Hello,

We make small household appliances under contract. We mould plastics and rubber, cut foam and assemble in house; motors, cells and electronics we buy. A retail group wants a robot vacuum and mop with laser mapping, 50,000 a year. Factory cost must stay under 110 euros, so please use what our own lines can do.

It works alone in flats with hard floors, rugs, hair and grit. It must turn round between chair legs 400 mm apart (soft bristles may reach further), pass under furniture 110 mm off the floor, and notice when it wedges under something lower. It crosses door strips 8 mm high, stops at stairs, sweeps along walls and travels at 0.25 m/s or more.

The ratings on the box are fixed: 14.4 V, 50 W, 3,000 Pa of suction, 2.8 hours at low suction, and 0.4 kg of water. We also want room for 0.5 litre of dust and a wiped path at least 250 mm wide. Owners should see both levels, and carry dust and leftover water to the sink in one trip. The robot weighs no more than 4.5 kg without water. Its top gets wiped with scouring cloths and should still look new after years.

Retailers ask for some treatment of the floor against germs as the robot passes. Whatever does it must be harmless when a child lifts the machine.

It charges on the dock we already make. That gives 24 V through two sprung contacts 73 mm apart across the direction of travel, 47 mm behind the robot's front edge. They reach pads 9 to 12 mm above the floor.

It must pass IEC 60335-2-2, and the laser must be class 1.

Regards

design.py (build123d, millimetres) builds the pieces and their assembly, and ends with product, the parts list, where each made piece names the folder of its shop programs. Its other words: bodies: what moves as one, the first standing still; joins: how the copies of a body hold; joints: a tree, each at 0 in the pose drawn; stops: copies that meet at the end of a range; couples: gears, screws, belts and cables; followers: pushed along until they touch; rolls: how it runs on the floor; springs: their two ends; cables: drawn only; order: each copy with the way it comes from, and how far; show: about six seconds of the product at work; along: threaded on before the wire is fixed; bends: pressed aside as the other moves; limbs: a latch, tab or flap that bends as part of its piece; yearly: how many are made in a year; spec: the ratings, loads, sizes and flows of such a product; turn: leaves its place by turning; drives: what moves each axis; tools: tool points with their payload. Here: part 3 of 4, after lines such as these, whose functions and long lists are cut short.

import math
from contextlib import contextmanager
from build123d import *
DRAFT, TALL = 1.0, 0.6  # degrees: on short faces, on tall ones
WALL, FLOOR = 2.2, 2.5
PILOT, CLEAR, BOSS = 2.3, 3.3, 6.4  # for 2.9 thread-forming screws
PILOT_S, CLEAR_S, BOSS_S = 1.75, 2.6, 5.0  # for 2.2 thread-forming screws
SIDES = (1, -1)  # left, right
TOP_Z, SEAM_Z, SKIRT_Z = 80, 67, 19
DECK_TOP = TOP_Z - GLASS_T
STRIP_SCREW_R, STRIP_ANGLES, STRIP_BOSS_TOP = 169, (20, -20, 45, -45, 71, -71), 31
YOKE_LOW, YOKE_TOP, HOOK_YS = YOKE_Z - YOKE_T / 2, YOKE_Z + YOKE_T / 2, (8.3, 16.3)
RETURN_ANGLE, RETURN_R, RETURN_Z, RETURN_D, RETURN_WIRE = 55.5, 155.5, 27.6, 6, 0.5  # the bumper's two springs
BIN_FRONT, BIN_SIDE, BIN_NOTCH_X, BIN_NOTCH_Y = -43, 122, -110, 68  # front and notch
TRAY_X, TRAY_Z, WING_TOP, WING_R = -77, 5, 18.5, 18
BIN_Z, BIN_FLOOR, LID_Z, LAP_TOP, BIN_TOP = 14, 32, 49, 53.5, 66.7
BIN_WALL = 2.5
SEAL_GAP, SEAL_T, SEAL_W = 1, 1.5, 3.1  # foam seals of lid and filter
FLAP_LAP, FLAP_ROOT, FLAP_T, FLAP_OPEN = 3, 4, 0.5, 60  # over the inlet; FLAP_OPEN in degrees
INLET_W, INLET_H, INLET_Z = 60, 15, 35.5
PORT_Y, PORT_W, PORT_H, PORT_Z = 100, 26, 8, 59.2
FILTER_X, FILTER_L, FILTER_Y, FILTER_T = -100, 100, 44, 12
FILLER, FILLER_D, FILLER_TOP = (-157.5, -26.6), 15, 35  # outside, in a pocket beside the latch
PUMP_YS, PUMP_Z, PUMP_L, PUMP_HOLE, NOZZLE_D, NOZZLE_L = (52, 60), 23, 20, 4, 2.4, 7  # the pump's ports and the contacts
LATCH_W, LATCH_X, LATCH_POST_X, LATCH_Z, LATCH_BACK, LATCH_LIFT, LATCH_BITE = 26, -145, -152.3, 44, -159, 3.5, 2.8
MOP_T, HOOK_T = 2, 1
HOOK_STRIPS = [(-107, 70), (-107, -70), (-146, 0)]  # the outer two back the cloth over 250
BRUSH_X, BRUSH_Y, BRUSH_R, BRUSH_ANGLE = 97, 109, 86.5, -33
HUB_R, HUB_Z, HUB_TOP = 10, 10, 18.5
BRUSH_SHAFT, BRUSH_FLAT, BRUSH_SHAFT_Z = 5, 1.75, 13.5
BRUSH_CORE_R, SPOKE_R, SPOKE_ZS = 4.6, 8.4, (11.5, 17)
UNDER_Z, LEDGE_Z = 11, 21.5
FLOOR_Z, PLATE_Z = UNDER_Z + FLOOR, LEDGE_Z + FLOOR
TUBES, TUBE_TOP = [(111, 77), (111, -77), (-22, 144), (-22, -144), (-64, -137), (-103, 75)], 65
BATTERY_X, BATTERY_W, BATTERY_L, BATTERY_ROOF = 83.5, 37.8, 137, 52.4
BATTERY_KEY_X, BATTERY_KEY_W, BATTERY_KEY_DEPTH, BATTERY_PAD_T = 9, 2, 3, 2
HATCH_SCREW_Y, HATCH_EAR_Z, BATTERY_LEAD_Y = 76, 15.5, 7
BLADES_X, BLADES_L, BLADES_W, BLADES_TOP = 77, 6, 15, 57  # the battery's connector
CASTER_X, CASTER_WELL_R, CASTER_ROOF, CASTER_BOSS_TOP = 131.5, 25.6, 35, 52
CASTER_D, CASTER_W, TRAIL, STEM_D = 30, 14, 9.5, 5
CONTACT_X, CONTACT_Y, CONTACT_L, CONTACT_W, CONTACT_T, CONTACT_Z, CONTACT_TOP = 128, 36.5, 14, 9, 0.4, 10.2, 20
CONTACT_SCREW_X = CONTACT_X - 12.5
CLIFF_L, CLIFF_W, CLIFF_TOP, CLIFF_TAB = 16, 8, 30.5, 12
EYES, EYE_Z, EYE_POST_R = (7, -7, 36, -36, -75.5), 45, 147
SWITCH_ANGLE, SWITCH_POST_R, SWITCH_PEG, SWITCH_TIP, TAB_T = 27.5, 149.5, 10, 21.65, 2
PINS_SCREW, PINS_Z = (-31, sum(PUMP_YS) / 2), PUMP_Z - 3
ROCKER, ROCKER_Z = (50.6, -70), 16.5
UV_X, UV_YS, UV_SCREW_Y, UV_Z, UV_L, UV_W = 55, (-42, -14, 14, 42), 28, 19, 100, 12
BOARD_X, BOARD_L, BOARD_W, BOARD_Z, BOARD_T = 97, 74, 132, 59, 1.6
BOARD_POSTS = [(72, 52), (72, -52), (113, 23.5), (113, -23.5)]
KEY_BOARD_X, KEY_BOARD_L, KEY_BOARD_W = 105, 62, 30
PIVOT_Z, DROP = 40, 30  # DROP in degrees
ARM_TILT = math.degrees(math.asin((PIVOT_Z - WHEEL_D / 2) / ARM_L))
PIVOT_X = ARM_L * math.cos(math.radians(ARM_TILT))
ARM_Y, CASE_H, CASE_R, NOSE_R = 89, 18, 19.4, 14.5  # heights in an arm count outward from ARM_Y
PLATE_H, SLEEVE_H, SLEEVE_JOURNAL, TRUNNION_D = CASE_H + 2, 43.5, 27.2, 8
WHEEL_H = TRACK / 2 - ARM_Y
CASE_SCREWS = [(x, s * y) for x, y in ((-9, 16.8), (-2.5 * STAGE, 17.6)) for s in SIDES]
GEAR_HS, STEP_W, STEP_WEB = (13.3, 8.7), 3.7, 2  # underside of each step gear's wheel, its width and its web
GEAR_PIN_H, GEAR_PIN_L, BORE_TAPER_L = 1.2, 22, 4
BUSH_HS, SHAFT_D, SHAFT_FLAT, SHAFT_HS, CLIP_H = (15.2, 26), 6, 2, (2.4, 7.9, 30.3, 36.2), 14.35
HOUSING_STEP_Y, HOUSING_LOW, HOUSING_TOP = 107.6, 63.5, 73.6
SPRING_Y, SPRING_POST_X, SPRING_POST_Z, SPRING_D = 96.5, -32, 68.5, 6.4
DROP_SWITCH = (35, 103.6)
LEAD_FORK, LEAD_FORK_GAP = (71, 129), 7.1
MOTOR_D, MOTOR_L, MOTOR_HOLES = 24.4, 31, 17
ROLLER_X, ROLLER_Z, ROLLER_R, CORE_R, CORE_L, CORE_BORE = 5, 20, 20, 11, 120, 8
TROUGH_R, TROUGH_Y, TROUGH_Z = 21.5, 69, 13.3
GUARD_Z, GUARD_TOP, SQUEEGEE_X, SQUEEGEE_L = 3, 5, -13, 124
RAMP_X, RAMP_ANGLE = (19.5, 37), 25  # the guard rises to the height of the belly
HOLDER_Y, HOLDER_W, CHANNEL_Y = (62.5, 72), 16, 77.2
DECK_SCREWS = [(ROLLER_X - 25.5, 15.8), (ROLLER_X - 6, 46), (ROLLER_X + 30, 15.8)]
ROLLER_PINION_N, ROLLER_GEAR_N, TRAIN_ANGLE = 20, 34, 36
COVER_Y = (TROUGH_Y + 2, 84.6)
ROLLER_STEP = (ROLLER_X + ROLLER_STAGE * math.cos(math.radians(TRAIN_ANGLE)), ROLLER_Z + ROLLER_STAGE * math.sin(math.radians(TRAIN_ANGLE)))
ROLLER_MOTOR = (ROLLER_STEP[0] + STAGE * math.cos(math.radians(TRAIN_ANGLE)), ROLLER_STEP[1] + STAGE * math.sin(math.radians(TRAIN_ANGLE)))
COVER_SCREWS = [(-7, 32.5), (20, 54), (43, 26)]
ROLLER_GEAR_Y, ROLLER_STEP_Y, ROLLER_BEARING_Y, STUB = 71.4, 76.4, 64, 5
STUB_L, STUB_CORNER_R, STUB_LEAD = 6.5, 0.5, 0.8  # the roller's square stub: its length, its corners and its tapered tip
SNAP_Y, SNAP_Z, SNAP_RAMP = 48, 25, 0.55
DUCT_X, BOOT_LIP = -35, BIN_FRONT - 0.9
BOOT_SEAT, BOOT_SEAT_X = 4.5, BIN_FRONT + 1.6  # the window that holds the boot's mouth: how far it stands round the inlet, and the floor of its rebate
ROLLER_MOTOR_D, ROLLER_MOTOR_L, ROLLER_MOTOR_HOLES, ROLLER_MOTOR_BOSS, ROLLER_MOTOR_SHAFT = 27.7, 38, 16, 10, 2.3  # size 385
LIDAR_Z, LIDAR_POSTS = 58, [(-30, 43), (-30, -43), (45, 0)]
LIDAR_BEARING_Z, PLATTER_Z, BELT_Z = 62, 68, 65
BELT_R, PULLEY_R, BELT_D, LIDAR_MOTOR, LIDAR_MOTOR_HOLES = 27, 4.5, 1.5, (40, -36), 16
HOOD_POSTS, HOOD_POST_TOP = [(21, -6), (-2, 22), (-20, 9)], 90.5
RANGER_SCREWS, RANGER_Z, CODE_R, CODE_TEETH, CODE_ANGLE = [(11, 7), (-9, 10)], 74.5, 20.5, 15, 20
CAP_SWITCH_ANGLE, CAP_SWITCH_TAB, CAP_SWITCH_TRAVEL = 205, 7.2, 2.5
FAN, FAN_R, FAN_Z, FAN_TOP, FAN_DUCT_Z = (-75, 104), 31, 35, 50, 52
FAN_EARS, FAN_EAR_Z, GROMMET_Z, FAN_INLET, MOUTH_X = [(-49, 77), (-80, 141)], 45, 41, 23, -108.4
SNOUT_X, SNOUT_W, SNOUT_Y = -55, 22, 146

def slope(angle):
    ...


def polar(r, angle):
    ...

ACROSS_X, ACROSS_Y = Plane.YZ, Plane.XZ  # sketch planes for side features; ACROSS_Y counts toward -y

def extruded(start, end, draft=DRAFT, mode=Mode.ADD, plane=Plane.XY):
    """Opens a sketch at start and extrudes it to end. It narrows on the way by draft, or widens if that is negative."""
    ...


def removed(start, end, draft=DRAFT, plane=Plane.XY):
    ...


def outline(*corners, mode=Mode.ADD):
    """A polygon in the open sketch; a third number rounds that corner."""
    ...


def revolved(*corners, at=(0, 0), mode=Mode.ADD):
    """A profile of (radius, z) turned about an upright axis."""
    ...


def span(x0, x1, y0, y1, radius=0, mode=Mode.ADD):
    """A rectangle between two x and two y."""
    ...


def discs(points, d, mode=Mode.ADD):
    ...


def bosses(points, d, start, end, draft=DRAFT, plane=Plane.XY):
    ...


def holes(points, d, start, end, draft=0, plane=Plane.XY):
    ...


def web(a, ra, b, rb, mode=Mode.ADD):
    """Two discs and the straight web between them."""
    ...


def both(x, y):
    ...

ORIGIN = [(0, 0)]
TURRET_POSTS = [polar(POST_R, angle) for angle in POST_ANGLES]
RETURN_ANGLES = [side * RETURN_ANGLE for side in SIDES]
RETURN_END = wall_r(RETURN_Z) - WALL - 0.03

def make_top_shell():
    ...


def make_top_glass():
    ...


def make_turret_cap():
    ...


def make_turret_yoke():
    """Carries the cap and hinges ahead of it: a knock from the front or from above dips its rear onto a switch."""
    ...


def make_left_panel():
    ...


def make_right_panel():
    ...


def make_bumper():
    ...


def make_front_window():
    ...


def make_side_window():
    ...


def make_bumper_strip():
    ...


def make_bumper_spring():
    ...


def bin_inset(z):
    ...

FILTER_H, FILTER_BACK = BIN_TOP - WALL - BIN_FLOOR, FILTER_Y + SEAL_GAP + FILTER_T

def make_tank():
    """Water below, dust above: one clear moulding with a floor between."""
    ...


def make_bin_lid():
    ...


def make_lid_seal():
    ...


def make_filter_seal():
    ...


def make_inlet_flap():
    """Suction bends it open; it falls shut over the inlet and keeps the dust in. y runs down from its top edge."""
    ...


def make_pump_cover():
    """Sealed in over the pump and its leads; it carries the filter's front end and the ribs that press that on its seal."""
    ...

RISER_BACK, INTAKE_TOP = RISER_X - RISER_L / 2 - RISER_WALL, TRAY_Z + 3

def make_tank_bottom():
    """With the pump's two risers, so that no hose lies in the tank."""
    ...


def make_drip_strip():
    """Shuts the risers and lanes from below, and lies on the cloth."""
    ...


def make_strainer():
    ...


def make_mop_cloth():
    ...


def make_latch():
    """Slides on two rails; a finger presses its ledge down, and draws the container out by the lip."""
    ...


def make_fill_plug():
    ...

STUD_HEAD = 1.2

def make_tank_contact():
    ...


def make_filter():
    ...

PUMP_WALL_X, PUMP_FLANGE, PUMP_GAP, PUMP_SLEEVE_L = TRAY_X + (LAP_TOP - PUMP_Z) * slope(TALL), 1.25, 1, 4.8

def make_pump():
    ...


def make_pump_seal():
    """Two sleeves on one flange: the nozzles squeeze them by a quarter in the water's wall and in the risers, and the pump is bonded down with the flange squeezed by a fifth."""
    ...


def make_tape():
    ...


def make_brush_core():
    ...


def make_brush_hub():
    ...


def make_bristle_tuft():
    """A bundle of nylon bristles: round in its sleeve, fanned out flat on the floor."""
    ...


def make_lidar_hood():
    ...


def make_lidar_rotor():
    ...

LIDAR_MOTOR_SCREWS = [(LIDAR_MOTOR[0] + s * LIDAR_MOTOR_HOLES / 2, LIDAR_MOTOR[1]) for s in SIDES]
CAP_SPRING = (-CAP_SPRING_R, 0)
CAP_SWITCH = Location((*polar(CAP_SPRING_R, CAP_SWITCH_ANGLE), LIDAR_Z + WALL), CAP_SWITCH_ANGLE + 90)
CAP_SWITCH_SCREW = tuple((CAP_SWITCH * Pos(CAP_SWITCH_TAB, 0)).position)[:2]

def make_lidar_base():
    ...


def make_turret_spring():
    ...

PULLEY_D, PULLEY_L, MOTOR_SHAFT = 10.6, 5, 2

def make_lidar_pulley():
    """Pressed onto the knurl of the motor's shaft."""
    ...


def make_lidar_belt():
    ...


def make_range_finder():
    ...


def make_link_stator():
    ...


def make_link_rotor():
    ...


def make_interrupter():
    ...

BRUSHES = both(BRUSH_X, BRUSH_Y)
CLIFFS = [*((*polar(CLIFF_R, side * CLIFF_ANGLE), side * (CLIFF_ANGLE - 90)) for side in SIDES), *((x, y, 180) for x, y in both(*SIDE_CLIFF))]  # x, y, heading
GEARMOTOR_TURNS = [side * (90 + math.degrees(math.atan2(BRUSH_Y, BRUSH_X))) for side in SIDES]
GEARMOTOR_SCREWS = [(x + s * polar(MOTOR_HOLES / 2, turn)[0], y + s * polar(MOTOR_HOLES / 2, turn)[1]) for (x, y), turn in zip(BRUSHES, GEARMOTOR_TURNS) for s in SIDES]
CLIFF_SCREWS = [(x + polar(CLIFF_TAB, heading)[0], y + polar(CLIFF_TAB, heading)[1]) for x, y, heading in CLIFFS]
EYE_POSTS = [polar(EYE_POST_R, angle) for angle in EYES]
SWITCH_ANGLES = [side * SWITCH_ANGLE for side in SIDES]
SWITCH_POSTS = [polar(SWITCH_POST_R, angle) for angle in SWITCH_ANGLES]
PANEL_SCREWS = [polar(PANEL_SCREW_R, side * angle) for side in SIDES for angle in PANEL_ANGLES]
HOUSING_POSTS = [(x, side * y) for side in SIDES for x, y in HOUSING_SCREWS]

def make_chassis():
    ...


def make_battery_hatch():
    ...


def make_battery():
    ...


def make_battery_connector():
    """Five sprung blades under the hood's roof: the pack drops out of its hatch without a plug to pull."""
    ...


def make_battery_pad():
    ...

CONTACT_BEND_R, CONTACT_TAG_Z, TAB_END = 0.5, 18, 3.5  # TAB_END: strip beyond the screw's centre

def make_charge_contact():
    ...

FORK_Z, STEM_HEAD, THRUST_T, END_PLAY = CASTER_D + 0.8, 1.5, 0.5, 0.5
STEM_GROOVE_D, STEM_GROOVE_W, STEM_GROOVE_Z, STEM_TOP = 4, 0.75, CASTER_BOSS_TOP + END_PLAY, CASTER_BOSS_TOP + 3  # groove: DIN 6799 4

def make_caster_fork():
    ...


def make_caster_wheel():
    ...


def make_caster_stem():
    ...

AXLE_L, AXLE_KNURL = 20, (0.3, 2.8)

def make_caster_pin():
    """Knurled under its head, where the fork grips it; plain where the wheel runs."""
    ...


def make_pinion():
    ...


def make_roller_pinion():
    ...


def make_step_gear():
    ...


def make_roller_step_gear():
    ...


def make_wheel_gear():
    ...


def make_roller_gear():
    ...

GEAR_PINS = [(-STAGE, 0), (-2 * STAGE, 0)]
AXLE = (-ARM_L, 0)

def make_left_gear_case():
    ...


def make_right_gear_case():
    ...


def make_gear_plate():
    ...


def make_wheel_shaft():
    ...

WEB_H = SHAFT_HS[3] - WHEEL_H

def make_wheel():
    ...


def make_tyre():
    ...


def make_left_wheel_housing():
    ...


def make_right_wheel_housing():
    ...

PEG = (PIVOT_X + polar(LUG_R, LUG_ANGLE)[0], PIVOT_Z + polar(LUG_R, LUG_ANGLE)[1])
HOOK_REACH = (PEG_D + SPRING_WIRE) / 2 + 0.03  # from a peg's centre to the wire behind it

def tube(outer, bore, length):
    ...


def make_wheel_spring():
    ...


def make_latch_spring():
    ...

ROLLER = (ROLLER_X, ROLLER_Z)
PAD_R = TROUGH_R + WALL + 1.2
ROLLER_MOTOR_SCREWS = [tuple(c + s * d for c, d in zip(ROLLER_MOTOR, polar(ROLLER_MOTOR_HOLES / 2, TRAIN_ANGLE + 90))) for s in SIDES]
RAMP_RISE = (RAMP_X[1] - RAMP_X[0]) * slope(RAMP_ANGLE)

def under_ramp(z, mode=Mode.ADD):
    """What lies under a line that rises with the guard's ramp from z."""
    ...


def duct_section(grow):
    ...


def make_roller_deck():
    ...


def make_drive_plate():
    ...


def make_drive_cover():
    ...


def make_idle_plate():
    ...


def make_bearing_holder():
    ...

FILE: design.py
def make_roller_guard():
    with BuildPart() as guard:
        half, end, rest = PAD_R + 3.6, COVER_Y[0] + 1.5, ROLLER_Z - HOLDER_W / 2
        with extruded(GUARD_TOP, GUARD_Z, 20):
            span(ROLLER_X - half, ROLLER_X + half, -end, end, 3)
            span(ROLLER_X - 11, ROLLER_X + 11, -CHANNEL_Y - 2, 0, 2)
        with extruded(-end, end, 0, plane=ACROSS_Y):  # a sill lifts the deck by this ramp
            outline((RAMP_X[0], GUARD_Z), (RAMP_X[1], GUARD_Z + RAMP_RISE), (RAMP_X[1], GUARD_TOP + RAMP_RISE), (RAMP_X[0], GUARD_TOP))
        with removed(GUARD_Z, GUARD_TOP, -20):
            span(ROLLER_X - 13.2, ROLLER_X + 13.2, -CORE_L / 2 - 1, CORE_L / 2 + 1, 2)
        with removed(GUARD_Z, GUARD_TOP, 0):
            span(SQUEEGEE_X - 0.7, SQUEEGEE_X + 0.7, -SQUEEGEE_L / 2, SQUEEGEE_L / 2)
        with extruded(GUARD_TOP, TROUGH_Z):  # rails that meet the trough
            for way in SIDES:
                span(ROLLER_X + way * TROUGH_R, ROLLER_X + way * (TROUGH_R + WALL), 0.3 - TROUGH_Y, TROUGH_Y - 0.3)
        with extruded(GUARD_TOP, rest):  # ribs under and behind the bearing holder
            span(ROLLER_X - 6, ROLLER_X + 6, -HOLDER_Y[0] - 2, -HOLDER_Y[0] - 4)
        with extruded(GUARD_TOP, rest + 6):
            span(ROLLER_X - 6, ROLLER_X + 6, -HOLDER_Y[1], -HOLDER_Y[1] - 2)
        for way in SIDES:  # four hooks, each over a window for its steel; a 50 degree ramp lets go at about 25 N in all
            x = lambda r: ROLLER_X + way * r
            for y in (SNAP_Y, -SNAP_Y):
                with removed(GUARD_Z, TROUGH_Z, 0):
                    span(x(PAD_R - 1.1), x(PAD_R + 0.1), y - 4, y + 4)
                with BuildPart():
                    with extruded(y - 4, y + 4, 0, plane=Plane.ZX):
                        outline((GUARD_TOP, x(PAD_R + 0.1)), (SNAP_Z, x(PAD_R - 0.11)), (SNAP_Z + SNAP_RAMP, x(PAD_R - 0.77)), (SNAP_Z + 1, x(PAD_R - 0.77)), (SNAP_Z + 3.8, x(PAD_R + 0.3)),
                                (SNAP_Z + 3.8, x(PAD_R + 1.3)), (GUARD_TOP, x(PAD_R + 1.7)))
                    with extruded(GUARD_TOP, SNAP_Z + 4, TALL, Mode.INTERSECT):
                        span(-50, 50, y - 4, y + 4)
        with removed(-end - 1, end + 1, 0, ACROSS_Y):
            under_ramp(GUARD_Z)
    return guard.part


SQUEEGEE_SIDE = [(1.1, GUARD_Z - 0.4), (1.1, GUARD_Z), (0.7, GUARD_Z), (0.7, GUARD_TOP), (2, GUARD_TOP), (2, GUARD_TOP + 1.4)]  # barb under the guard, head over it
SQUEEGEE_LIP = [(-0.5, 2.1), (-2.6, 0), (-1.8, 0), (0.4, 2.2)]  # thin and raked back, so that it trails and folds
SQUEEGEE = SQUEEGEE_LIP + SQUEEGEE_SIDE + [(-x, z) for x, z in SQUEEGEE_SIDE[::-1]]


def make_squeegee():
    with BuildPart() as strip:
        with extruded(-SQUEEGEE_L / 2, SQUEEGEE_L / 2, 0, plane=ACROSS_Y):
            outline(*SQUEEGEE)
    return strip.part


# The boot's skins, as x and how far each stands round the inlet: collar, fold, neck, flange and lip
BOOT_FLANGE_X, BOOT_NECK = BOOT_SEAT_X - 0.8, BOOT_SEAT + 0.05
BOOT_OUTSIDE = [(DUCT_X + 6, 3.1), (DUCT_X + 0.8, 3.1), (DUCT_X - 1.2, 7.6), (DUCT_X - 2.9, 7.6), (DUCT_X - 5, BOOT_NECK), (BOOT_SEAT_X, BOOT_NECK),
                (BOOT_SEAT_X, BOOT_SEAT + 2.1), (BOOT_FLANGE_X, BOOT_SEAT + 2.1), (BOOT_FLANGE_X, 3.7), (BOOT_LIP, 5.4)]
BOOT_INSIDE = [(DUCT_X + 6, 1.35), (DUCT_X + 0.7, 1.35), (DUCT_X - 1.8, 6.8), (DUCT_X - 2.4, 6.8), (DUCT_X - 5.3, 2.6), (BOOT_FLANGE_X + 0.2, 2.6), (BOOT_LIP, 4.5)]


def boot_skin(stations, mode=Mode.ADD):
    for (start, grow), (end, grown) in zip(stations, stations[1:]):
        if end < start:
            with extruded(start, end, math.degrees(math.atan2(grow - grown, start - end)), mode, ACROSS_X):
                duct_section(grow)


def make_duct_boot():
    """A bellows. Its neck is buttoned into the bay's wall, so that its lip stays on the bin while the fold follows the deck."""
    with BuildPart() as boot:
        boot_skin(BOOT_OUTSIDE)
        boot_skin(BOOT_INSIDE, Mode.SUBTRACT)
    return boot.part


def tee(neck, foot, low, high, tip):
    """A T section along x: its foot lies from low to high, its blade runs on to tip."""
    return [(tip, -neck / 2), (tip, neck / 2), (high, neck / 2), (high, foot / 2), (low, foot / 2), (low, -foot / 2), (high, -foot / 2), (high, -neck / 2)]


SLOT, BLADE = tee(2.2, 5, 6, 9, CORE_R + 1), tee(2, 4.8, 6.1, 8.9, ROLLER_R - 0.2)


def make_roller_core():
    with BuildPart() as core:
        with extruded(-CORE_L / 2, CORE_L / 2, 0):
            Circle(CORE_R)
            Rectangle(CORE_BORE, CORE_BORE, mode=Mode.SUBTRACT)
            with PolarLocations(0, 4):
                Polygon(*SLOT, align=None, mode=Mode.SUBTRACT)
    return core.part


def make_roller_blade():
    with BuildPart() as blade:
        with extruded(0.1 - CORE_L / 2, CORE_L / 2 - 0.1, 0):
            outline(*BLADE)
    return blade.part


def make_bristle_strip():
    with BuildPart() as strip:
        with extruded(0.1 - CORE_L / 2, CORE_L / 2 - 0.1, 0):
            outline(*tee(2, 4.8, 6.1, 8.9, CORE_R))
        with extruded(CORE_R, ROLLER_R - 0.06, -3, plane=ACROSS_X):
            with GridLocations(1, 5, 1, 23):
                Circle(1)
    return strip.part


def cap_plug():
    with extruded(0, 2):
        Circle(13.5)
    with extruded(0, -5, 0):
        RectangleRounded(CORE_BORE + 0.09, CORE_BORE + 0.09, 0.5)
    with extruded(-5, -7, 12):
        RectangleRounded(CORE_BORE + 0.09, CORE_BORE + 0.09, 0.5)
    holes(ORIGIN, 4.4, -7, 0, DRAFT)


def make_drive_cap():
    with BuildPart() as cap:
        cap_plug()
        reach = ROLLER_BEARING_Y - CORE_L / 2 + 4
        revolved((11.9, 2), (13.4, 2), (13.3, reach), (12, reach))  # hair guard round the bearing
        tip, root, lean = 2 + STUB_L, STUB + 0.1, (STUB_L - STUB_LEAD) * slope(TALL)
        with extruded(2, tip - STUB_LEAD, TALL):
            RectangleRounded(root, root, STUB_CORNER_R)
        with extruded(tip - STUB_LEAD, tip, 25):  # its tapered tip finds the socket, and lets the roller tilt out
            RectangleRounded(root - 2 * lean, root - 2 * lean, STUB_CORNER_R - lean)
        holes(ORIGIN, 2, tip, tip - 6, DRAFT)
    return cap.part


def make_idle_cap():
    with BuildPart() as cap:
        cap_plug()
        seat = HOLDER_Y[0] - CORE_L / 2
        revolved((0, 2), (3.3, 2), (3.3, seat), (2.54, seat), (2.54, seat + 4.6), (2.2, seat + 5), (0, seat + 5))
        holes(ORIGIN, 1.8, seat + 5, 2, DRAFT)
    return cap.part


# ================================================================ blower
DUCT_FLOOR, DUCT_ROOF, DUCT_NOSE = FAN_DUCT_Z + 2, PORT_Z + PORT_H / 2 + 0.8, FAN[0] + 14


def passage_section():
    span(PORT_Y - 16, PORT_Y + 16, DUCT_FLOOR - 0.2, DUCT_ROOF + 0.2, 1.5)


def make_fan_duct():
    with BuildPart() as duct:
        floor, roof, nose = DUCT_FLOOR, DUCT_ROOF, DUCT_NOSE
        with extruded(FAN_DUCT_Z, floor, 0):
            for ear in FAN_EARS:
                web(FAN, 19, ear, 5)
            span(MOUTH_X, nose + 2.5, PORT_Y - 18.6, PORT_Y + 18.6)
        with extruded(floor, roof + 2):
            span(MOUTH_X - 1, nose + 2.2, PORT_Y - 18.2, PORT_Y + 18.2)
        with removed(0, 100, 0):
            span(MOUTH_X - 5, MOUTH_X, 0, 200)
        with removed(MOUTH_X, nose, TALL, ACROSS_X):
            passage_section()
        holes([FAN], FAN_INLET, FAN_DUCT_Z, floor + 1)
        holes(FAN_EARS, CLEAR, FAN_DUCT_Z, floor)
    return duct.part


def make_port_gasket():
    with BuildPart() as gasket:
        with extruded(0, 3, 0):
            RectangleRounded(PORT_W + 10, PORT_H + 6.2, 2)
            RectangleRounded(PORT_W, PORT_H, 2, mode=Mode.SUBTRACT)
    return gasket.part


def make_fan_gasket():
    return tube(FAN_INLET + 13, FAN_INLET + 2, 3)


def make_exhaust_filter():
    with BuildPart() as pad:
        with extruded(0, 6, 0):
            RectangleRounded(SNOUT_W, FAN_TOP - FAN_Z, 1.5)
    return pad.part


def make_blower():
    with BuildPart() as blower:
        for inset, mode in ((0, Mode.ADD), (1.5, Mode.SUBTRACT)):
            with extruded(FAN_Z + inset, FAN_TOP - inset, 0, mode):
                discs([FAN], 2 * (FAN_R - inset))
                span(SNOUT_X - SNOUT_W / 2 + inset, SNOUT_X + SNOUT_W / 2 - inset - 0.2, FAN[1], SNOUT_Y + inset)
        bosses([FAN], 38, FAN_Z, PLATE_Z + 1.5, 0)
        with extruded(FAN_EAR_Z, FAN_EAR_Z + 2.5, 0):
            for ear in FAN_EARS:
                web(FAN, 14, ear, 5.6)
            discs([FAN], 2 * FAN_R - 1, Mode.SUBTRACT)
            discs(FAN_EARS, 8, Mode.SUBTRACT)
        holes([FAN], FAN_INLET, FAN_TOP, FAN_TOP - 2)
        holes([FAN], 3.06, PLATE_Z + 3, FAN_Z + 2)
    return blower.part


def make_impeller():
    with BuildPart() as impeller:
        disc, shroud = FAN_Z + 2, FAN_TOP - 3
        bosses(ORIGIN, 3, PLATE_Z + 3.05, disc, 0)
        revolved((0, disc), (26, disc), (26, disc + 1), (6, disc + 1), (0, disc + 6))
        with extruded(disc + 1, shroud, 0):
            with PolarLocations(18.2, 9):
                Rectangle(17, 0.9, rotation=42)
        revolved((FAN_INLET / 2, shroud), (26, shroud), (26, shroud + 1), (FAN_INLET / 2, shroud + 1))
    return impeller.part


def make_grommet():
    with BuildPart() as grommet:
        low, high, top = FAN_EAR_Z - GROMMET_Z, FAN_EAR_Z + 2.5 - GROMMET_Z, FAN_DUCT_Z - GROMMET_Z
        revolved((2.9, 0), (5.3, 0), (5.3, low), (4.02, low), (4.02, high), (4.6, high), (3.9, top), (2.9, top))
    return grommet.part


# ================================================================ boards
def board(length, width, radius, screws=(), d=0):
    with BuildPart() as blank:
        with extruded(0, BOARD_T, 0):
            RectangleRounded(length, width, radius)
            if screws:
                discs(screws, d, Mode.SUBTRACT)
    return blank.part


def make_main_board():
    return board(BOARD_L, BOARD_W, 3, [(x - BOARD_X, y) for x, y in BOARD_POSTS], 2.7)


def make_key_board():
    return board(KEY_BOARD_L, KEY_BOARD_W, 3)


def make_uv_board():
    return board(UV_W, UV_L, 2, both(0, UV_SCREW_Y), 2.7)

# ================================================================ bought parts
def pan_screw(d, length, head, height, point):
    with BuildPart() as screw:
        revolved((0, -length), (d / 2 - point[0], -length), (d / 2, point[1] - length), (d / 2, 0), (head / 2, 0), (head / 2, 0.5 * height), (0.32 * head, height), (0, height))
        with removed(height, 0.35 * height, 8):
            Rectangle(0.55 * head, 0.14 * head)
            Rectangle(0.14 * head, 0.55 * head)
    return screw.part


def tapping_screw(d, length):
    return pan_screw(d, length, 1.9 * d, 0.83 * d, (0.4 * d, 0.8 * d))


def machine_screw(d, length):
    return pan_screw(d, length, min(2 * d, 5.6), 0.8 * d + 0.1 * (d == 2.5), (0.12 * d, 0.12 * d))


def dowel(length):
    with BuildPart() as pin:
        revolved((0, 0), (1.2, 0), (1.5, 0.3), (1.5, length - 0.3), (1.2, length), (0, length))
    return pin.part


def e_clip(groove, outside):
    with BuildPart() as clip:
        with extruded(0, 0.7, 0):
            Circle(outside / 2)
            Circle(groove / 2, mode=Mode.SUBTRACT)
            outline((0, -0.42 * groove), (outside, -0.6 * groove), (outside, 0.6 * groove), (0, 0.42 * groove), mode=Mode.SUBTRACT)
    return clip.part


def bearing_rings(bore, outside):
    split = bore + 0.32 * (outside - bore)
    with BuildPart() as outer:
        revolved((split / 2 + 0.05, 0.3), (outside / 2 - 1, 0.3), (outside / 2 - 1, 0), (outside / 2, 0), (outside / 2, 5), (outside / 2 - 1, 5), (outside / 2 - 1, 4.7), (split / 2 + 0.05, 4.7))
    return tube(split, bore, 5), outer.part


def motor_can(d, length, pitch, thread, boss=6.4, shaft=MOTOR_SHAFT, encoder=False):
    """Its face lies at z = 0, with two tapped holes on y; the shaft leaves upward."""
    with BuildPart() as can:
        revolved((0, 1.7), (boss / 2, 1.7), (boss / 2, 0), (d / 2, 0, 0.8), (d / 2, -length, 0.8), (0, -length))
        if encoder:  # hood over the magnet disc and its Hall sensors
            bosses(ORIGIN, 17, -length, -length - 4.5, 0)
        holes(ORIGIN, shaft + 0.05, 1.7, 2 - length)
        holes(both(0, pitch / 2), thread, 0, -4.5)
    return can.part


def motor_shaft(length, reach, d=MOTOR_SHAFT):
    with BuildPart() as shaft:
        revolved((0, 2.05 - length), (d / 2, 2.05 - length), (d / 2, reach - 0.3), (d / 2 - 0.3, reach), (0, reach))
    return shaft.part


def make_gearmotor():
    with BuildPart() as unit:
        revolved((0, -2.4), (3.5, -2.4), (3.5, 0), (12.4, 0), (12.4, 17), (12.1, 17), (12.1, 38, 1), (0, 38))
        holes(ORIGIN, BRUSH_SHAFT + 0.06, -2.4, 10)
        holes([(s * MOTOR_HOLES / 2, 0) for s in SIDES], 3, 0, 5)
    return unit.part


def make_gearmotor_shaft():
    with BuildPart() as shaft:
        bosses(ORIGIN, BRUSH_SHAFT, BRUSH_SHAFT_Z, PLATE_Z + 9.95, 0)
        with removed(BRUSH_SHAFT_Z, HUB_TOP + 0.5, 0):
            span(BRUSH_FLAT, 5, -5, 5)
        holes(ORIGIN, 2.5, BRUSH_SHAFT_Z, BRUSH_SHAFT_Z + 6)
    return shaft.part


def make_switch():
    with BuildPart() as switch:
        with extruded(0, TAB_T, 0):
            span(-2.8, 5, -2.9, 2.9)
            discs(ORIGIN, CLEAR_S, Mode.SUBTRACT)
        with extruded(0, 8, 0):
            span(4, 15.8, -2.9, 2.9)
        bosses([(SWITCH_PEG, 0)], 2, 0, -1.5, 0)
        holes([(0, 4)], 2.6, 6, 16, plane=ACROSS_X)
    return switch.part


def make_plunger():
    with BuildPart() as plunger:
        bosses([(0, 4)], 2.5, 9.6, SWITCH_TIP, 0, ACROSS_X)
        fillet(plunger.edges().sort_by(Axis.X)[-1], 1)
    return plunger.part


def make_turret_switch():
    with BuildPart() as switch:
        with extruded(0, TAB_T, 0):
            span(0, CAP_SWITCH_TAB + 2.6, -2.6, 2.6)
            discs([(CAP_SWITCH_TAB, 0)], CLEAR_S, Mode.SUBTRACT)
        with extruded(0, 7, 0):
            Rectangle(8, 5.2)
        bosses(ORIGIN, 2, 0, -1.5, 0)
        holes(ORIGIN, 2.6, 1, 7)
    return switch.part


def make_turret_plunger():
    with BuildPart() as plunger:
        bosses(ORIGIN, 2.5, 1 + CAP_SWITCH_TRAVEL, YOKE_LOW - LIDAR_Z - WALL, 0)
        fillet(plunger.edges().sort_by(Axis.Z)[-1], 1)
    return plunger.part


def make_cliff_sensor():
    with BuildPart() as sensor:
        with extruded(-9, 0, 0):
            Rectangle(CLIFF_L, CLIFF_W)
        holes([(-3.5, 0), (3.5, 0)], 4, -9, -8, 20)
        with extruded(0, TAB_T, 0):
            span(-CLIFF_L / 2 - 1.5, CLIFF_L / 2 + 1.5, -CLIFF_W / 2, CLIFF_W / 2, 1)
            span(0, CLIFF_TAB + 3, -3, 3, 1.5)
            discs([(CLIFF_TAB, 0)], CLEAR_S, Mode.SUBTRACT)
    return sensor.part


def make_infrared_sensor():
    with BuildPart() as sensor:
        with extruded(0, TAB_T, 0):
            span(-3.5, 5, -4, 4)
            discs(ORIGIN, CLEAR, Mode.SUBTRACT)
        with extruded(0, 11, 0):
            span(4, 16, -6.5, 6.5, 1)
        bosses([(0, 3.5), (0, 7.5)], 3, 16, 17, 20, ACROSS_X)
    return sensor.part


def make_spring_pins():
    with BuildPart() as block:
        x, y = PINS_SCREW
        with extruded(0, TAB_T, 0):
            span(-4, 3, -3, 3)
            discs(ORIGIN, CLEAR_S, Mode.SUBTRACT)
        with extruded(0, 6, 0):
            span(BIN_FRONT + 1.8 - x, -3.2, -6.5, 6.5)
        bosses([(pin - y, 3) for pin in PUMP_YS], 2, BIN_FRONT + 1.8 - x, BIN_FRONT + STUD_HEAD - 0.1 - x, 0, ACROSS_X)
    return block.part


def make_rocker_switch():
    with BuildPart() as rocker:
        for start, end, length, width in ((-17.1, -11, 7.8, 4.8), (-11, 0, 19, 12.7), (0, 2, 21, 15)):
            with extruded(start, end, 0):
                Rectangle(length, width)
        with extruded(-5, 5, 0, plane=ACROSS_Y):
            outline((-8.3, 2), (8.3, 2), (8.3, 5.1), (0, 3.1), (-8.3, 3.1))
    return rocker.part


def make_quartz_window():
    with BuildPart() as pane:
        bosses(ORIGIN, 10, 0, 1, 0)
    return pane.part


# ================================================================ places
FLIP = Rot(180, 0, 0)


def down(points, z):
    return [Pos(x, y, z) for x, y in points]


def up(points, z):
    return [Pos(x, y, z) * FLIP for x, y in points]


def outward(side, point=(0, 0), y=0, turn=0):
    """At (x, z), with the piece's z pointing out of that side."""
    return Pos(point[0], side * y, point[1]) * Rot(0, -turn, 0) * Rot(-90 * side, 0, 0)


def arms(points=ORIGIN, h=0, turn=Location()):
    """The same places in the left arm, then in the right one."""
    return [outward(side, (PIVOT_X, PIVOT_Z), ARM_Y, ARM_TILT) * Pos(x, y, h) * turn for side in SIDES for x, y in points]


def arm_stack(points, heights):
    return [arm * Pos(*point, h) for arm in arms() for point, h in zip(points, heights)]


def train(point, y, side=1):
    return outward(side, point, y, TRAIN_ANGLE)


def spring_ends(side):
    peg, post = Vector(PEG[0], side * SPRING_Y, PEG[1]), Vector(SPRING_POST_X, side * SPRING_Y, SPRING_POST_Z)
    way = (post - peg).normalized()
    return peg - way * HOOK_REACH, post + way * HOOK_REACH


BRUSH_PLACES = [Location((x, y), -side * BRUSH_ANGLE) for side, (x, y) in zip(SIDES, BRUSHES)]
SWITCH_PLACES = [*(Location((x, y, PLATE_Z), angle) for (x, y), angle in zip(SWITCH_POSTS, SWITCH_ANGLES)), *down(both(*DROP_SWITCH), HOUSING_LOW)]
RETURN_ENDS = [[(*polar(r, angle), RETURN_Z) for r in (RETURN_R, RETURN_END)] for angle in RETURN_ANGLES]
STRAINER = Plane((RISER_BACK, PUMP_YS[1], TRAY_Z), x_dir=(0, -1, 0), z_dir=(-1, 0, slope(TALL))).location
STRIP_SCREWS = [polar(STRIP_SCREW_R, angle) for angle in STRIP_ANGLES]
CASTER = Pos(CASTER_X, 0, 0)
CASTER_AXLE = (CASTER_X - TRAIL, CASTER_D / 2)
LIDAR_MOTOR_L, PUMP_X = 12.3, PUMP_WALL_X + PUMP_GAP
FLAP_Z = INLET_Z + INLET_H / 2 + 1 + FLAP_ROOT
FLAP = Plane((BIN_FRONT - bin_inset(LID_Z) - BIN_WALL - (LAP_TOP - FLAP_Z) * slope(TALL), 0, FLAP_Z), x_dir=(0, 1, 0), z_dir=(-1, 0, slope(TALL))).location

if __name__ == "__main__":
    screw_29x95, screw_22x95, screw_22x65 = tapping_screw(2.9, 9.5), tapping_screw(2.2, 9.5), tapping_screw(2.2, 6.5)
    lidar_rings, drive_rings, idle_rings = bearing_rings(17, 26), bearing_rings(10, 19), bearing_rings(5, 11)
    tape, switch, plunger = make_tape(), make_switch(), make_plunger()

    def at(places, piece):
        return [place * piece for place in places]

    assembly = Compound(children=[
        make_chassis(),  # Chassis-1
        make_top_shell(),  # Top shell-1
        make_top_glass(),  # Top glass-1
        make_turret_cap(),  # Turret cap-1
        make_turret_yoke(),  # Turret yoke-1
        Pos(*CAP_SPRING, LIDAR_Z + WALL) * make_turret_spring(),  # Turret spring-1
        CAP_SWITCH * make_turret_switch(),  # Turret switch-1
        CAP_SWITCH * make_turret_plunger(),  # Turret plunger-1
        Pos(*CAP_SWITCH_SCREW, LIDAR_Z + WALL + TAB_T) * screw_22x65,  # Turret switch screw-1
        make_left_panel(),  # Left panel-1
        make_right_panel(),  # Right panel-1
        *at(up(TUBES, TUBE_TOP - FLOOR), screw_29x95),  # Shell screw
        *at(up(TURRET_POSTS, YOKE_LOW), screw_22x95),  # Turret screw
        *at(up(PANEL_SCREWS, SKIRT_Z), screw_29x95),  # Panel screw
        make_bumper(),  # Bumper-1
        make_front_window(),  # Front window-1
        make_side_window(),  # Side window-1
        make_bumper_strip(),  # Bumper strip-1
        *at(up(STRIP_SCREWS, SKIRT_Z + 2), screw_22x95),  # Strip screw
        *at([Location(start, angle) * ACROSS_X.location for (start, _), angle in zip(RETURN_ENDS, RETURN_ANGLES)], make_bumper_spring()),  # Bumper spring
        *at(SWITCH_PLACES, switch),  # Switch
        *at(SWITCH_PLACES, plunger),  # Switch plunger
        *at([place * Pos(0, 0, TAB_T) for place in SWITCH_PLACES], screw_22x65),  # Switch screw
        make_left_wheel_housing(),  # Left wheel housing-1
        make_right_wheel_housing(),  # Right wheel housing-1
        *at(down(HOUSING_POSTS, PIVOT_Z + WALL), screw_29x95),  # Housing screw
        *at([Plane(a, x_dir=Vector(0, -1, 0).cross(b - a), z_dir=b - a).location for a, b in map(spring_ends, SIDES)], make_wheel_spring()),  # Wheel spring
        arms()[0] * make_left_gear_case(),  # Left gear case-1
        arms()[1] * make_right_gear_case(),  # Right gear case-1
        *at(arms(), make_gear_plate()),  # Gear plate
        *at(arms(CASE_SCREWS, PLATE_H), screw_22x95),  # Case screw
        *at(arms(ORIGIN, PLATE_H, FLIP), motor_can(MOTOR_D, MOTOR_L, MOTOR_HOLES, 3, encoder=True)),  # Wheel motor
        *at(arms(ORIGIN, PLATE_H, FLIP), motor_shaft(MOTOR_L, 7.5)),  # Wheel motor rotor
        *at(arms(both(0, MOTOR_HOLES / 2), CASE_H, FLIP), machine_screw(3, 5)),  # Wheel motor screw
        *at(arms(ORIGIN, CASE_H - 5.5), make_pinion()),  # Pinion
        *at(arm_stack(GEAR_PINS, GEAR_HS), make_step_gear()),  # Step gear
        *at(arms(GEAR_PINS, GEAR_PIN_H), dowel(GEAR_PIN_L)),  # Gear pin
        *at(arms([AXLE], SHAFT_HS[0]), make_wheel_gear()),  # Wheel gear
        *at(arms([AXLE]), make_wheel_shaft()),  # Wheel shaft
        *at(arm_stack([AXLE, AXLE], BUSH_HS), tube(9, SHAFT_D, 4)),  # Bush
        *at(arms([AXLE], CLIP_H + 0.05), e_clip(5, 11)),  # Shaft clip
        *at(arms([AXLE], WHEEL_H), make_wheel()),  # Wheel
        *at(arms([AXLE], WHEEL_H), make_tyre()),  # Tyre
        *at(arms([AXLE], WHEEL_H + WEB_H + WALL), machine_screw(2.5, 8)),  # Wheel screw
        CASTER * make_caster_fork(),  # Caster fork-1
        CASTER * make_caster_stem(),  # Caster stem-1
        CASTER * Pos(0, 0, CASTER_ROOF - THRUST_T) * tube(8, STEM_D + 0.1, THRUST_T),  # Thrust washer-1
        CASTER * Pos(0, 0, STEM_GROOVE_Z) * e_clip(4, 9),  # Caster clip-1
        outward(1, CASTER_AXLE) * make_caster_wheel(),  # Caster wheel-1
        outward(-1, CASTER_AXLE, -AXLE_L / 2) * make_caster_pin(),  # Caster pin-1
        make_roller_deck(),  # Roller deck-1
        make_drive_plate(),  # Drive plate-1
        make_drive_cover(),  # Drive cover-1
        make_idle_plate(),  # Idle plate-1
        *at([outward(side, point, COVER_Y[0]) for side in SIDES for point in DECK_SCREWS], screw_22x95),  # Deck screw
        *at([outward(-1, point, -TROUGH_Y) for point in COVER_SCREWS], screw_22x95),  # Cover screw
        train(ROLLER_MOTOR, TROUGH_Y) * motor_can(ROLLER_MOTOR_D, ROLLER_MOTOR_L, ROLLER_MOTOR_HOLES, 2.5, ROLLER_MOTOR_BOSS, ROLLER_MOTOR_SHAFT),  # Roller motor-1
        train(ROLLER_MOTOR, TROUGH_Y) * motor_shaft(ROLLER_MOTOR_L, 12, ROLLER_MOTOR_SHAFT),  # Roller motor rotor-1
        train(ROLLER_MOTOR, ROLLER_STEP_Y - 0.4) * make_roller_pinion(),  # Roller pinion-1
        *at([outward(1, point, COVER_Y[0]) for point in ROLLER_MOTOR_SCREWS], machine_screw(2.5, 5)),  # Roller motor screw
        train(ROLLER_STEP, ROLLER_STEP_Y) * make_roller_step_gear(),  # Roller step gear-1
        train(ROLLER_STEP, TROUGH_Y + 0.2) * dowel(14),  # Roller gear pin-1
        train(ROLLER, ROLLER_GEAR_Y) * make_roller_gear(),  # Roller gear-1
        train(ROLLER, ROLLER_BEARING_Y) * drive_rings[0],  # Drive bearing inner-1
        train(ROLLER, ROLLER_BEARING_Y) * drive_rings[1],  # Drive bearing outer-1
        train(ROLLER, 0) * make_roller_core(),  # Roller core-1
        *at([train(ROLLER, 0) * Rot(0, 0, turn) for turn in (0, 180)], make_roller_blade()),  # Roller blade
        *at([train(ROLLER, 0) * Rot(0, 0, turn) for turn in (90, 270)], make_bristle_strip()),  # Bristle strip
        train(ROLLER, CORE_L / 2) * make_drive_cap(),  # Drive cap-1
        train(ROLLER, CORE_L / 2, -1) * make_idle_cap(),  # Idle cap-1
        train(ROLLER, HOLDER_Y[0], -1) * idle_rings[0],  # Idle bearing inner-1
        train(ROLLER, HOLDER_Y[0], -1) * idle_rings[1],  # Idle bearing outer-1
        make_bearing_holder(),  # Bearing holder-1
        make_roller_guard(),  # Roller guard-1
        Pos(SQUEEGEE_X, 0, 0) * make_squeegee(),  # Squeegee-1
        make_duct_boot(),  # Duct boot-1
        *at([Location((x, y, PLATE_Z), turn) for (x, y), turn in zip(BRUSHES, GEARMOTOR_TURNS)], make_gearmotor()),  # Brush gearmotor
        *at(BRUSH_PLACES, make_gearmotor_shaft()),  # Brush gearmotor shaft
        *at(up(GEARMOTOR_SCREWS, LEDGE_Z), machine_screw(3, 6)),  # Gearmotor screw
        *at(BRUSH_PLACES, make_brush_core()),  # Brush core
        *at(BRUSH_PLACES, make_brush_hub()),  # Brush hub
        *at([place * Rot(0, 0, turn) for place in BRUSH_PLACES for turn in (0, 120, 240)], make_bristle_tuft()),  # Bristle tuft
        *at(up(BRUSHES, SPOKE_ZS[0]), machine_screw(2.5, 6)),  # Brush screw
        make_lidar_base(),  # Lidar base-1
        *at(down(LIDAR_POSTS, LIDAR_Z + WALL), screw_29x95),  # Lidar screw
        Pos(0, 0, LIDAR_BEARING_Z) * lidar_rings[0],  # Lidar bearing inner-1
        Pos(0, 0, LIDAR_BEARING_Z) * lidar_rings[1],  # Lidar bearing outer-1
        make_lidar_rotor(),  # Lidar rotor-1
        make_lidar_hood(),  # Lidar hood-1
        *at(down(HOOD_POSTS, HOOD_POST_TOP + 1.6), screw_22x95),  # Hood screw
        make_range_finder(),  # Range finder-1
        *at(down(RANGER_SCREWS, RANGER_Z + BOARD_T), screw_22x65),  # Range finder screw
        Pos(0, 0, LIDAR_Z + WALL) * make_link_stator(),  # Link stator-1
        Pos(0, 0, PLATTER_Z - 4.4) * make_link_rotor(),  # Link rotor-1
        Location((*polar(CODE_R, CODE_ANGLE), LIDAR_Z + WALL), CODE_ANGLE) * make_interrupter(),  # Interrupter-1
        Location((*LIDAR_MOTOR, LIDAR_Z), 90) * motor_can(MOTOR_D, LIDAR_MOTOR_L, LIDAR_MOTOR_HOLES, 2, 6.2),  # Lidar motor-1
        Pos(*LIDAR_MOTOR, LIDAR_Z) * motor_shaft(LIDAR_MOTOR_L, 9.5),  # Lidar motor rotor-1
        *at(down(LIDAR_MOTOR_SCREWS, LIDAR_Z + WALL), machine_screw(2, 5)),  # Lidar motor screw
        Pos(*LIDAR_MOTOR, BELT_Z) * make_lidar_pulley(),  # Lidar pulley-1
        Pos(0, 0, BELT_Z) * make_lidar_belt(),  # Lidar belt-1
        make_blower(),  # Blower-1
        Pos(*FAN, 0) * make_impeller(),  # Impeller-1
        *at(down(FAN_EARS, GROMMET_Z), make_grommet()),  # Grommet
        Pos(*FAN, FAN_TOP) * make_fan_gasket(),  # Fan gasket-1
        make_fan_duct(),  # Fan duct-1
        *at(down(FAN_EARS, DUCT_FLOOR), screw_29x95),  # Duct screw
        Plane((MOUTH_X, PORT_Y, PORT_Z), x_dir=(0, 1, 0), z_dir=(-1, 0, 0)).location * make_port_gasket(),  # Port gasket-1
        outward(1, (SNOUT_X, (FAN_Z + FAN_TOP) / 2), SNOUT_Y) * make_exhaust_filter(),  # Exhaust filter-1
        make_tank(),  # Tank-1
        make_tank_bottom(),  # Tank bottom-1
        Pos(0, 0, MOP_T) * make_drip_strip(),  # Drip strip-1
        STRAINER * make_strainer(),  # Strainer-1
        make_pump_cover(),  # Pump cover-1
        make_bin_lid(),  # Bin lid-1
        Pos(0, 0, LAP_TOP + SEAL_GAP - SEAL_T) * make_lid_seal(),  # Lid seal-1
        Pos(FILTER_X, FILTER_BACK - FILTER_T / 2, BIN_FLOOR) * make_filter(),  # HEPA filter-1
        Pos(FILTER_X, FILTER_Y + SEAL_GAP, BIN_FLOOR + FILTER_H / 2) * Rot(90, 0, 0) * make_filter_seal(),  # Filter seal-1
        FLAP * make_inlet_flap(),  # Inlet flap-1
        Pos(*FILLER, FILLER_TOP) * make_fill_plug(),  # Fill plug-1
        Pos(PUMP_X, PINS_SCREW[1], PUMP_Z) * make_pump(),  # Pump-1
        Pos(PUMP_WALL_X, PINS_SCREW[1], PUMP_Z) * ACROSS_X.location * make_pump_seal(),  # Pump seal-1
        *at([Pos(BIN_FRONT - bin_inset(PUMP_Z - 3), y, PUMP_Z) * Rot(0, 90, 0) for y in PUMP_YS], make_tank_contact()),  # Tank contact
        make_latch(),  # Latch-1
        Pos(LATCH_POST_X, 0, BIN_FLOOR) * make_latch_spring(),  # Latch spring-1
        Pos(LATCH_POST_X, 0, LATCH_Z + 2) * tube(7, 3.2, 0.5),  # Latch washer-1
        Pos(LATCH_POST_X, 0, LATCH_Z + 2.5) * screw_22x95,  # Latch screw-1
        *at(down(HOOK_STRIPS, MOP_T + HOOK_T / 2), tape),  # Hook tape
        *at(down(HOOK_STRIPS, MOP_T), tape),  # Loop tape
        make_mop_cloth(),  # Mop cloth-1
        Pos(BATTERY_X, 0, UNDER_Z + WALL) * make_battery(),  # Battery-1
        Pos(BLADES_X, BATTERY_LEAD_Y, 0) * make_battery_connector(),  # Battery connector-1
        Pos(BATTERY_X + 4, 0, BATTERY_ROOF - BATTERY_PAD_T) * make_battery_pad(),  # Battery pad-1
        make_battery_hatch(),  # Battery hatch-1
        *at(up(both(BATTERY_X, HATCH_SCREW_Y), UNDER_Z + 2.6), screw_29x95),  # Hatch screw
        *at(down(both(CONTACT_X, CONTACT_Y), 0), make_charge_contact()),  # Charge contact
        *at(down(both(CONTACT_SCREW_X, CONTACT_Y), CONTACT_TOP + CONTACT_T), screw_22x65),  # Contact screw
        Pos(*ROCKER, ROCKER_Z) * Rot(180, 0, 90) * make_rocker_switch(),  # Power switch-1
        Pos(*PINS_SCREW, PINS_Z) * make_spring_pins(),  # Spring pins-1
        Pos(*PINS_SCREW, PINS_Z + TAB_T) * screw_22x65,  # Spring pins screw-1
        *at([Location((x, y, CLIFF_TOP), heading) for x, y, heading in CLIFFS], make_cliff_sensor()),  # Cliff sensor
        *at(down(CLIFF_SCREWS, CLIFF_TOP + TAB_T), screw_22x65),  # Cliff screw
        *at([Location((x, y, EYE_Z), angle) for (x, y), angle in zip(EYE_POSTS, EYES)], make_infrared_sensor()),  # Infrared sensor
        *at(down(EYE_POSTS, EYE_Z + TAB_T), screw_29x95),  # Sensor screw
        Pos(BOARD_X, 0, BOARD_Z) * make_main_board(),  # Main board-1
        *at(down(BOARD_POSTS, BOARD_Z + BOARD_T), screw_22x65),  # Board screw
        Pos(KEY_BOARD_X, 0, DECK_TOP) * FLIP * make_key_board(),  # Key board-1
        Pos(UV_X, 0, UV_Z) * make_uv_board(),  # UV board-1
        *at(down(both(UV_X, UV_SCREW_Y), UV_Z + BOARD_T), screw_22x65),  # UV screw
        *at(down([(UV_X, y) for y in UV_YS], FLOOR_Z), make_quartz_window()),  # Quartz window
    ])


# ================================================================ wiring
# The main board's sockets: x, y, turn, JST series, pins. ZH has 1.5 mm pitch, PH 2.0, XH and the latching XA 2.5.
# Sockets of one series and pin count have one pin-out, so a lead fits no socket that would harm it.
REAR_ROW, FRONT_ROW, SIDE_ROW = BOARD_X - BOARD_L / 2 + 5, BOARD_X + BOARD_L / 2 - 5, BOARD_W / 2 - 5
CHARGE_ROW, CHARGE_PITCH = FRONT_ROW + 0.3, 2.5
HANDS = dict(zip(SIDES, ("left", "right")))
SOCKETS = {
    "roller": (REAR_ROW, 41.5, 90, "XH", 2), "blower": (REAR_ROW, 30, 90, "XA", 4), "uv": (REAR_ROW, 19, 90, "PH", 2), "battery": (REAR_ROW, BATTERY_LEAD_Y, 90, "XH", 5), "power": (REAR_ROW, -8, 90, "XH", 4),
    "lidar": (REAR_ROW, -22.5, 90, "ZH", 6), "lidar motor": (REAR_ROW, -33.6, 90, "ZH", 3), "keys": (REAR_ROW, -42.6, 90, "PH", 4), "turret": (REAR_ROW, -52, 90, "ZH", 2),
    "tank": (68, SIDE_ROW, 0, "ZH", 3), "wall": (68, -SIDE_ROW, 0, "PH", 3),
    **{f"{hand} {name}": (x, side * SIDE_ROW, 0, *plug) for side, hand in HANDS.items()
       for name, x, *plug in (("side cliff", 78, "PH", 3), ("drop", 87, "ZH", 2), ("wheel", 99, "PH", 6), ("brush", 111, "PH", 2), ("obstacle", 120, "PH", 3))},
    **{f"{hand} {name}": (x, side * y, 90, *plug) for side, hand in HANDS.items()
       for name, x, y, *plug in (("bump", FRONT_ROW, 51, "ZH", 2), ("front cliff", FRONT_ROW, 42, "PH", 3), ("charge", CHARGE_ROW, 32, "XA", 2), ("dock", FRONT_ROW, 23, "PH", 3))},
}
SOCKET_TOP, ZH_SOCKET_TOP, HARNESS_Z, UNDERPASS_Z = BOARD_Z + BOARD_T + 6, BOARD_Z + BOARD_T + 4.5, 72.4, 70.6
KEY_SOCKET, UV_SOCKET = (KEY_BOARD_X - KEY_BOARD_L / 2 + 4, 0), (UV_X, SOCKETS["uv"][1] + 2)


def cable(d, colour, corners, start="frame", rest="frame"):
    """A lead along straight runs, with each corner rounded to 3.3 diameters."""
    points = [Vector(corner) for corner in corners]
    ways = [(b - a).normalized() for a, b in zip(points, points[1:])]
    through = [(points[0], ways[0])]
    for point, before, after in zip(points[1:], ways, ways[1:]):
        back = 3.3 * d * slope(before.get_angle(after) / 2)
        through += [(spot, way) for spot, way in ((point - before * back, before), (point + after * back, after)) if (spot - through[-1][0]).length > 0.5]
    if (points[-1] - through[-1][0]).length < 1:
        through.pop()
    through.append((points[-1], ways[-1]))
    return {"d": d, "finish": colour, "through": [[rest if n else start, [round(v, 2) for v in spot], [round(v, 3) for v in way]] for n, (spot, way) in enumerate(through)]}


def beside(corners, offset, last):
    """A run moved sideways in plan, with mitred corners; last is the way aside at its end."""
    points, level, sign = [Vector(corner) for corner in corners], [], 1
    for n, (a, b) in enumerate(zip(points, points[1:])):
        normal = Vector(a.Y - b.Y, b.X - a.X)
        if normal.length > 0.01:
            if level and level[-1][0] < n - 1 and sign * normal.dot(level[-1][1]) < 0:  # a ribbon that rises and turns back isn't twisted
                sign = -sign
            level.append((n, normal.normalized() * sign))
    moved = []
    for n, point in enumerate(points):
        before = next((normal for k, normal in level[::-1] if k < n), level[0][1])
        after = next((normal for k, normal in level if k >= n), last * math.copysign(1, last.dot(before)))
        moved.append(tuple(point + (before + after) * (offset / max(1 + before.dot(after), 0.8))))
    return moved


def plugged(socket, d, colour, corners, start="frame", cores=0, shift=0, high=HARNESS_Z):
    """Cores side by side, one for each pin, that rise to the harness' level at their last corner and drop into their socket."""
    x, y, turn, series, pins = SOCKETS[socket]
    rise, cores = [] if corners[-1][2] == high else [(*corners[-1][:2], high)], cores or pins
    way = [*corners, *rise, (x, y + shift, high), (x, y + shift, ZH_SOCKET_TOP if series == "ZH" else SOCKET_TOP)]
    return [cable(d, f"{'black' if n == 1 else colour} plastic", beside(way, (n - (cores - 1) / 2) * 1.05 * d, Vector(polar(1, turn))), start) for n in range(cores)]

def side_leads(side):
    hand, high = HANDS[side], HARNESS_Z
    mirrored = lambda *corners: [(x, side * y, z) for x, y, z in corners]
    encoder_y, eye_top, drop_z, lane = ARM_Y + PLATE_H + MOTOR_L + 2.5, EYE_Z + 11, HOUSING_LOW + 5, LEAD_FORK[1]
    return [
        *plugged(f"{hand} wheel", 1.1, "red", mirrored((PIVOT_X, encoder_y, PIVOT_Z + 8.5), (PIVOT_X, encoder_y, high), (PIVOT_X, lane, high), (80, lane, high), (90.5, 116, high), (90.5, 74, high)), f"{hand} arm"),
        *plugged(f"{hand} drop", 1.1, "green", mirrored((DROP_SWITCH[0] + 10, DROP_SWITCH[1] + 2.9, drop_z), (DROP_SWITCH[0] + 10, 112.5, drop_z), (85, 112.5, drop_z), (85, 72, high))),
        *plugged(f"{hand} side cliff", 1.1, "yellow", mirrored((*CLIFFS[2][:2], CLIFF_TOP + TAB_T), (*CLIFFS[2][:2], high), (45, 117, high), (81, 117, high), (81, 75, high))),
        *plugged(f"{hand} brush", 1.2, "red", mirrored((BRUSH_X, BRUSH_Y, PLATE_Z + 38), (BRUSH_X, BRUSH_Y, high), (100, 73, high))),
        *plugged(f"{hand} obstacle", 1.1, "yellow", mirrored((*polar(EYE_POST_R + 8, EYES[2]), eye_top))),
        *plugged(f"{hand} dock", 1.1, "yellow", mirrored((*polar(EYE_POST_R + 6, EYES[0]), eye_top))),
        *plugged(f"{hand} bump", 1.1, "green", mirrored((*polar(SWITCH_POST_R + 7, SWITCH_ANGLE), PLATE_Z + 8))),
        *plugged(f"{hand} front cliff", 1.1, "yellow", mirrored((*CLIFFS[0][:2], CLIFF_TOP + TAB_T))),
        *plugged(f"{hand} charge", 1.4, "red" if side > 0 else "black", mirrored((CONTACT_X + CONTACT_L / 2 - CONTACT_T / 2, CONTACT_Y, CONTACT_TAG_Z), (CONTACT_X + CONTACT_L / 2 - CONTACT_T / 2, CONTACT_Y, 30), (141, 32, 42)), cores=1, shift=-side * CHARGE_PITCH / 2),
    ]


LOOM_X = BOARD_X - BOARD_L / 2 - 5  # where leads from below come up behind the main board
CABLES = [
    *side_leads(1), *side_leads(-1),
    *plugged("battery", 1.5, "red", [(BLADES_X - BLADES_L / 2, BATTERY_LEAD_Y, BLADES_TOP - 1.4), (LOOM_X - 1, BATTERY_LEAD_Y, BLADES_TOP - 1.4)]),
    *plugged("power", 1.5, "red", [(*ROCKER, ROCKER_Z + 17.1), (*ROCKER, 39), (LOOM_X, -50, 39), (LOOM_X - 1, -8, 39)]),
    *plugged("roller", 1.4, "red", [(ROLLER_MOTOR[0], TROUGH_Y - ROLLER_MOTOR_L, ROLLER_MOTOR[1]), (ROLLER_MOTOR[0], 22, ROLLER_MOTOR[1]), (LOOM_X, 24, 48), (LOOM_X, 44, 52)], "deck"),
    *plugged("blower", 1.4, "blue", [(FAN[0] + 27, FAN[1] - 2, FAN_TOP), (FAN[0] + 27, FAN[1] - 2, HARNESS_Z), (-38, 80, HARNESS_Z), (40, 45, HARNESS_Z)]),
    *plugged("uv", 1.1, "white", [(*UV_SOCKET, UV_Z + BOARD_T + 6)]),
    *plugged("tank", 1.1, "blue", [(PINS_SCREW[0] - 6, PINS_SCREW[1], PINS_Z + 6)], cores=2, high=UNDERPASS_Z),
    *plugged("wall", 1.1, "yellow", [(*polar(EYE_POST_R + 6, EYES[4]), EYE_Z + 11), (*polar(EYE_POST_R + 6, EYES[4]), UNDERPASS_Z), (52, -121, UNDERPASS_Z), (77.5, -121, UNDERPASS_Z), (77.5, -84, UNDERPASS_Z)], high=UNDERPASS_Z),
    *plugged("lidar", 1.1, "white", [(0, 0, LIDAR_Z + WALL), (0, 0, 54), (30, -19.5, 54), (46, -20, 54), (LOOM_X, -25, 54)], cores=3, shift=-3),
    *plugged("lidar", 1.1, "white", [(*polar(CODE_R, CODE_ANGLE), LIDAR_Z), (*polar(CODE_R, CODE_ANGLE), 52), (34, -13, 52), (46, -14, 52), (LOOM_X, -19, 52)], cores=3, shift=3),
    *plugged("lidar motor", 1.1, "red", [(*LIDAR_MOTOR, LIDAR_Z - LIDAR_MOTOR_L), (*LIDAR_MOTOR, 41.5), (LOOM_X + 2.5, -33, 41.5)], cores=2),
    *plugged("turret", 1.1, "green", [tuple((CAP_SWITCH * Pos(x, 0, 5.5)).position) for x in (4, 14)] + [(-6, -50, LIDAR_Z + WALL + 5.5)], high=UNDERPASS_Z),
    *plugged("keys", 1.1, "white", [(KEY_SOCKET[0] - 3, KEY_SOCKET[1], HARNESS_Z), (69, 0, HARNESS_Z), (69, -16, HARNESS_Z), (80, -24, HARNESS_Z), (110, -24, HARNESS_Z), (110, -42, HARNESS_Z)]),  # with slack to lift the top shell off
    *(cable(1.1, "white plastic", [(x, 0, PLATTER_Z + 2), (x, 0, RANGER_Z)], "lidar head", "lidar head") for x in (-1.5, 0, 1.5)),
    *(cable(1.1, f"{colour} plastic", [(BIN_FRONT - 4.9, y, PUMP_Z), (PUMP_X + PUMP_L, y, PUMP_Z)], "container", "container") for y, colour in zip(PUMP_YS, ("red", "black"))),
]


# ================================================================ product
def made(name, material, finish, **more):
    return {name: {"folder": name.lower().replace(" ", "_"), "material": material, "finish": finish, **more}}


def bought(spec, *names, **more):
    return {name: {"bought": spec, **more} for name in names}


def unit(spec, *parts):
    """A bought unit: name, finish and grams of its fixed and its moving part, and the tapped holes in them."""
    return {name: {"bought": spec, "finish": finish, "grams": grams, **({"threads": threads[0]} if threads else {})} for name, finish, grams, *threads in parts}


def tapped(d, pitch, points, start, end):
    return [{"male": False, "d": d, "pitch": pitch, "from": [x, y, start], "to": [x, y, end]} for x, y in points]


def run(name, first, last=None):
    return [f"{name}-{n}" for n in range(first, (last or first) + 1)]


def one(*names):
    return [f"{name}-1" for name in names]


def put(copies, way=None, travel=60, **more):
    return {"put": [copies] if isinstance(copies, str) else copies, **({"from": list(way), "travel": travel} if way else {}), **more}


def group(name, *steps):
    return {"group": name, "steps": list(steps)}


def hinge(name, on, at, axis, **more):
    return {"name": name, "type": "hinge", "on": on, "moves": name, "at": list(at), "axis": list(axis), **more}


def slide(name, on, at, axis, travel, **more):
    return {"name": name, "type": "slide", "on": on, "moves": name, "at": list(at), "axis": list(axis), "range": [0, travel], **more}


def mesh(follows, drive, ratio, *between):
    return {"follows": follows, "drive": drive, "ratio": ratio, "between": list(between)}
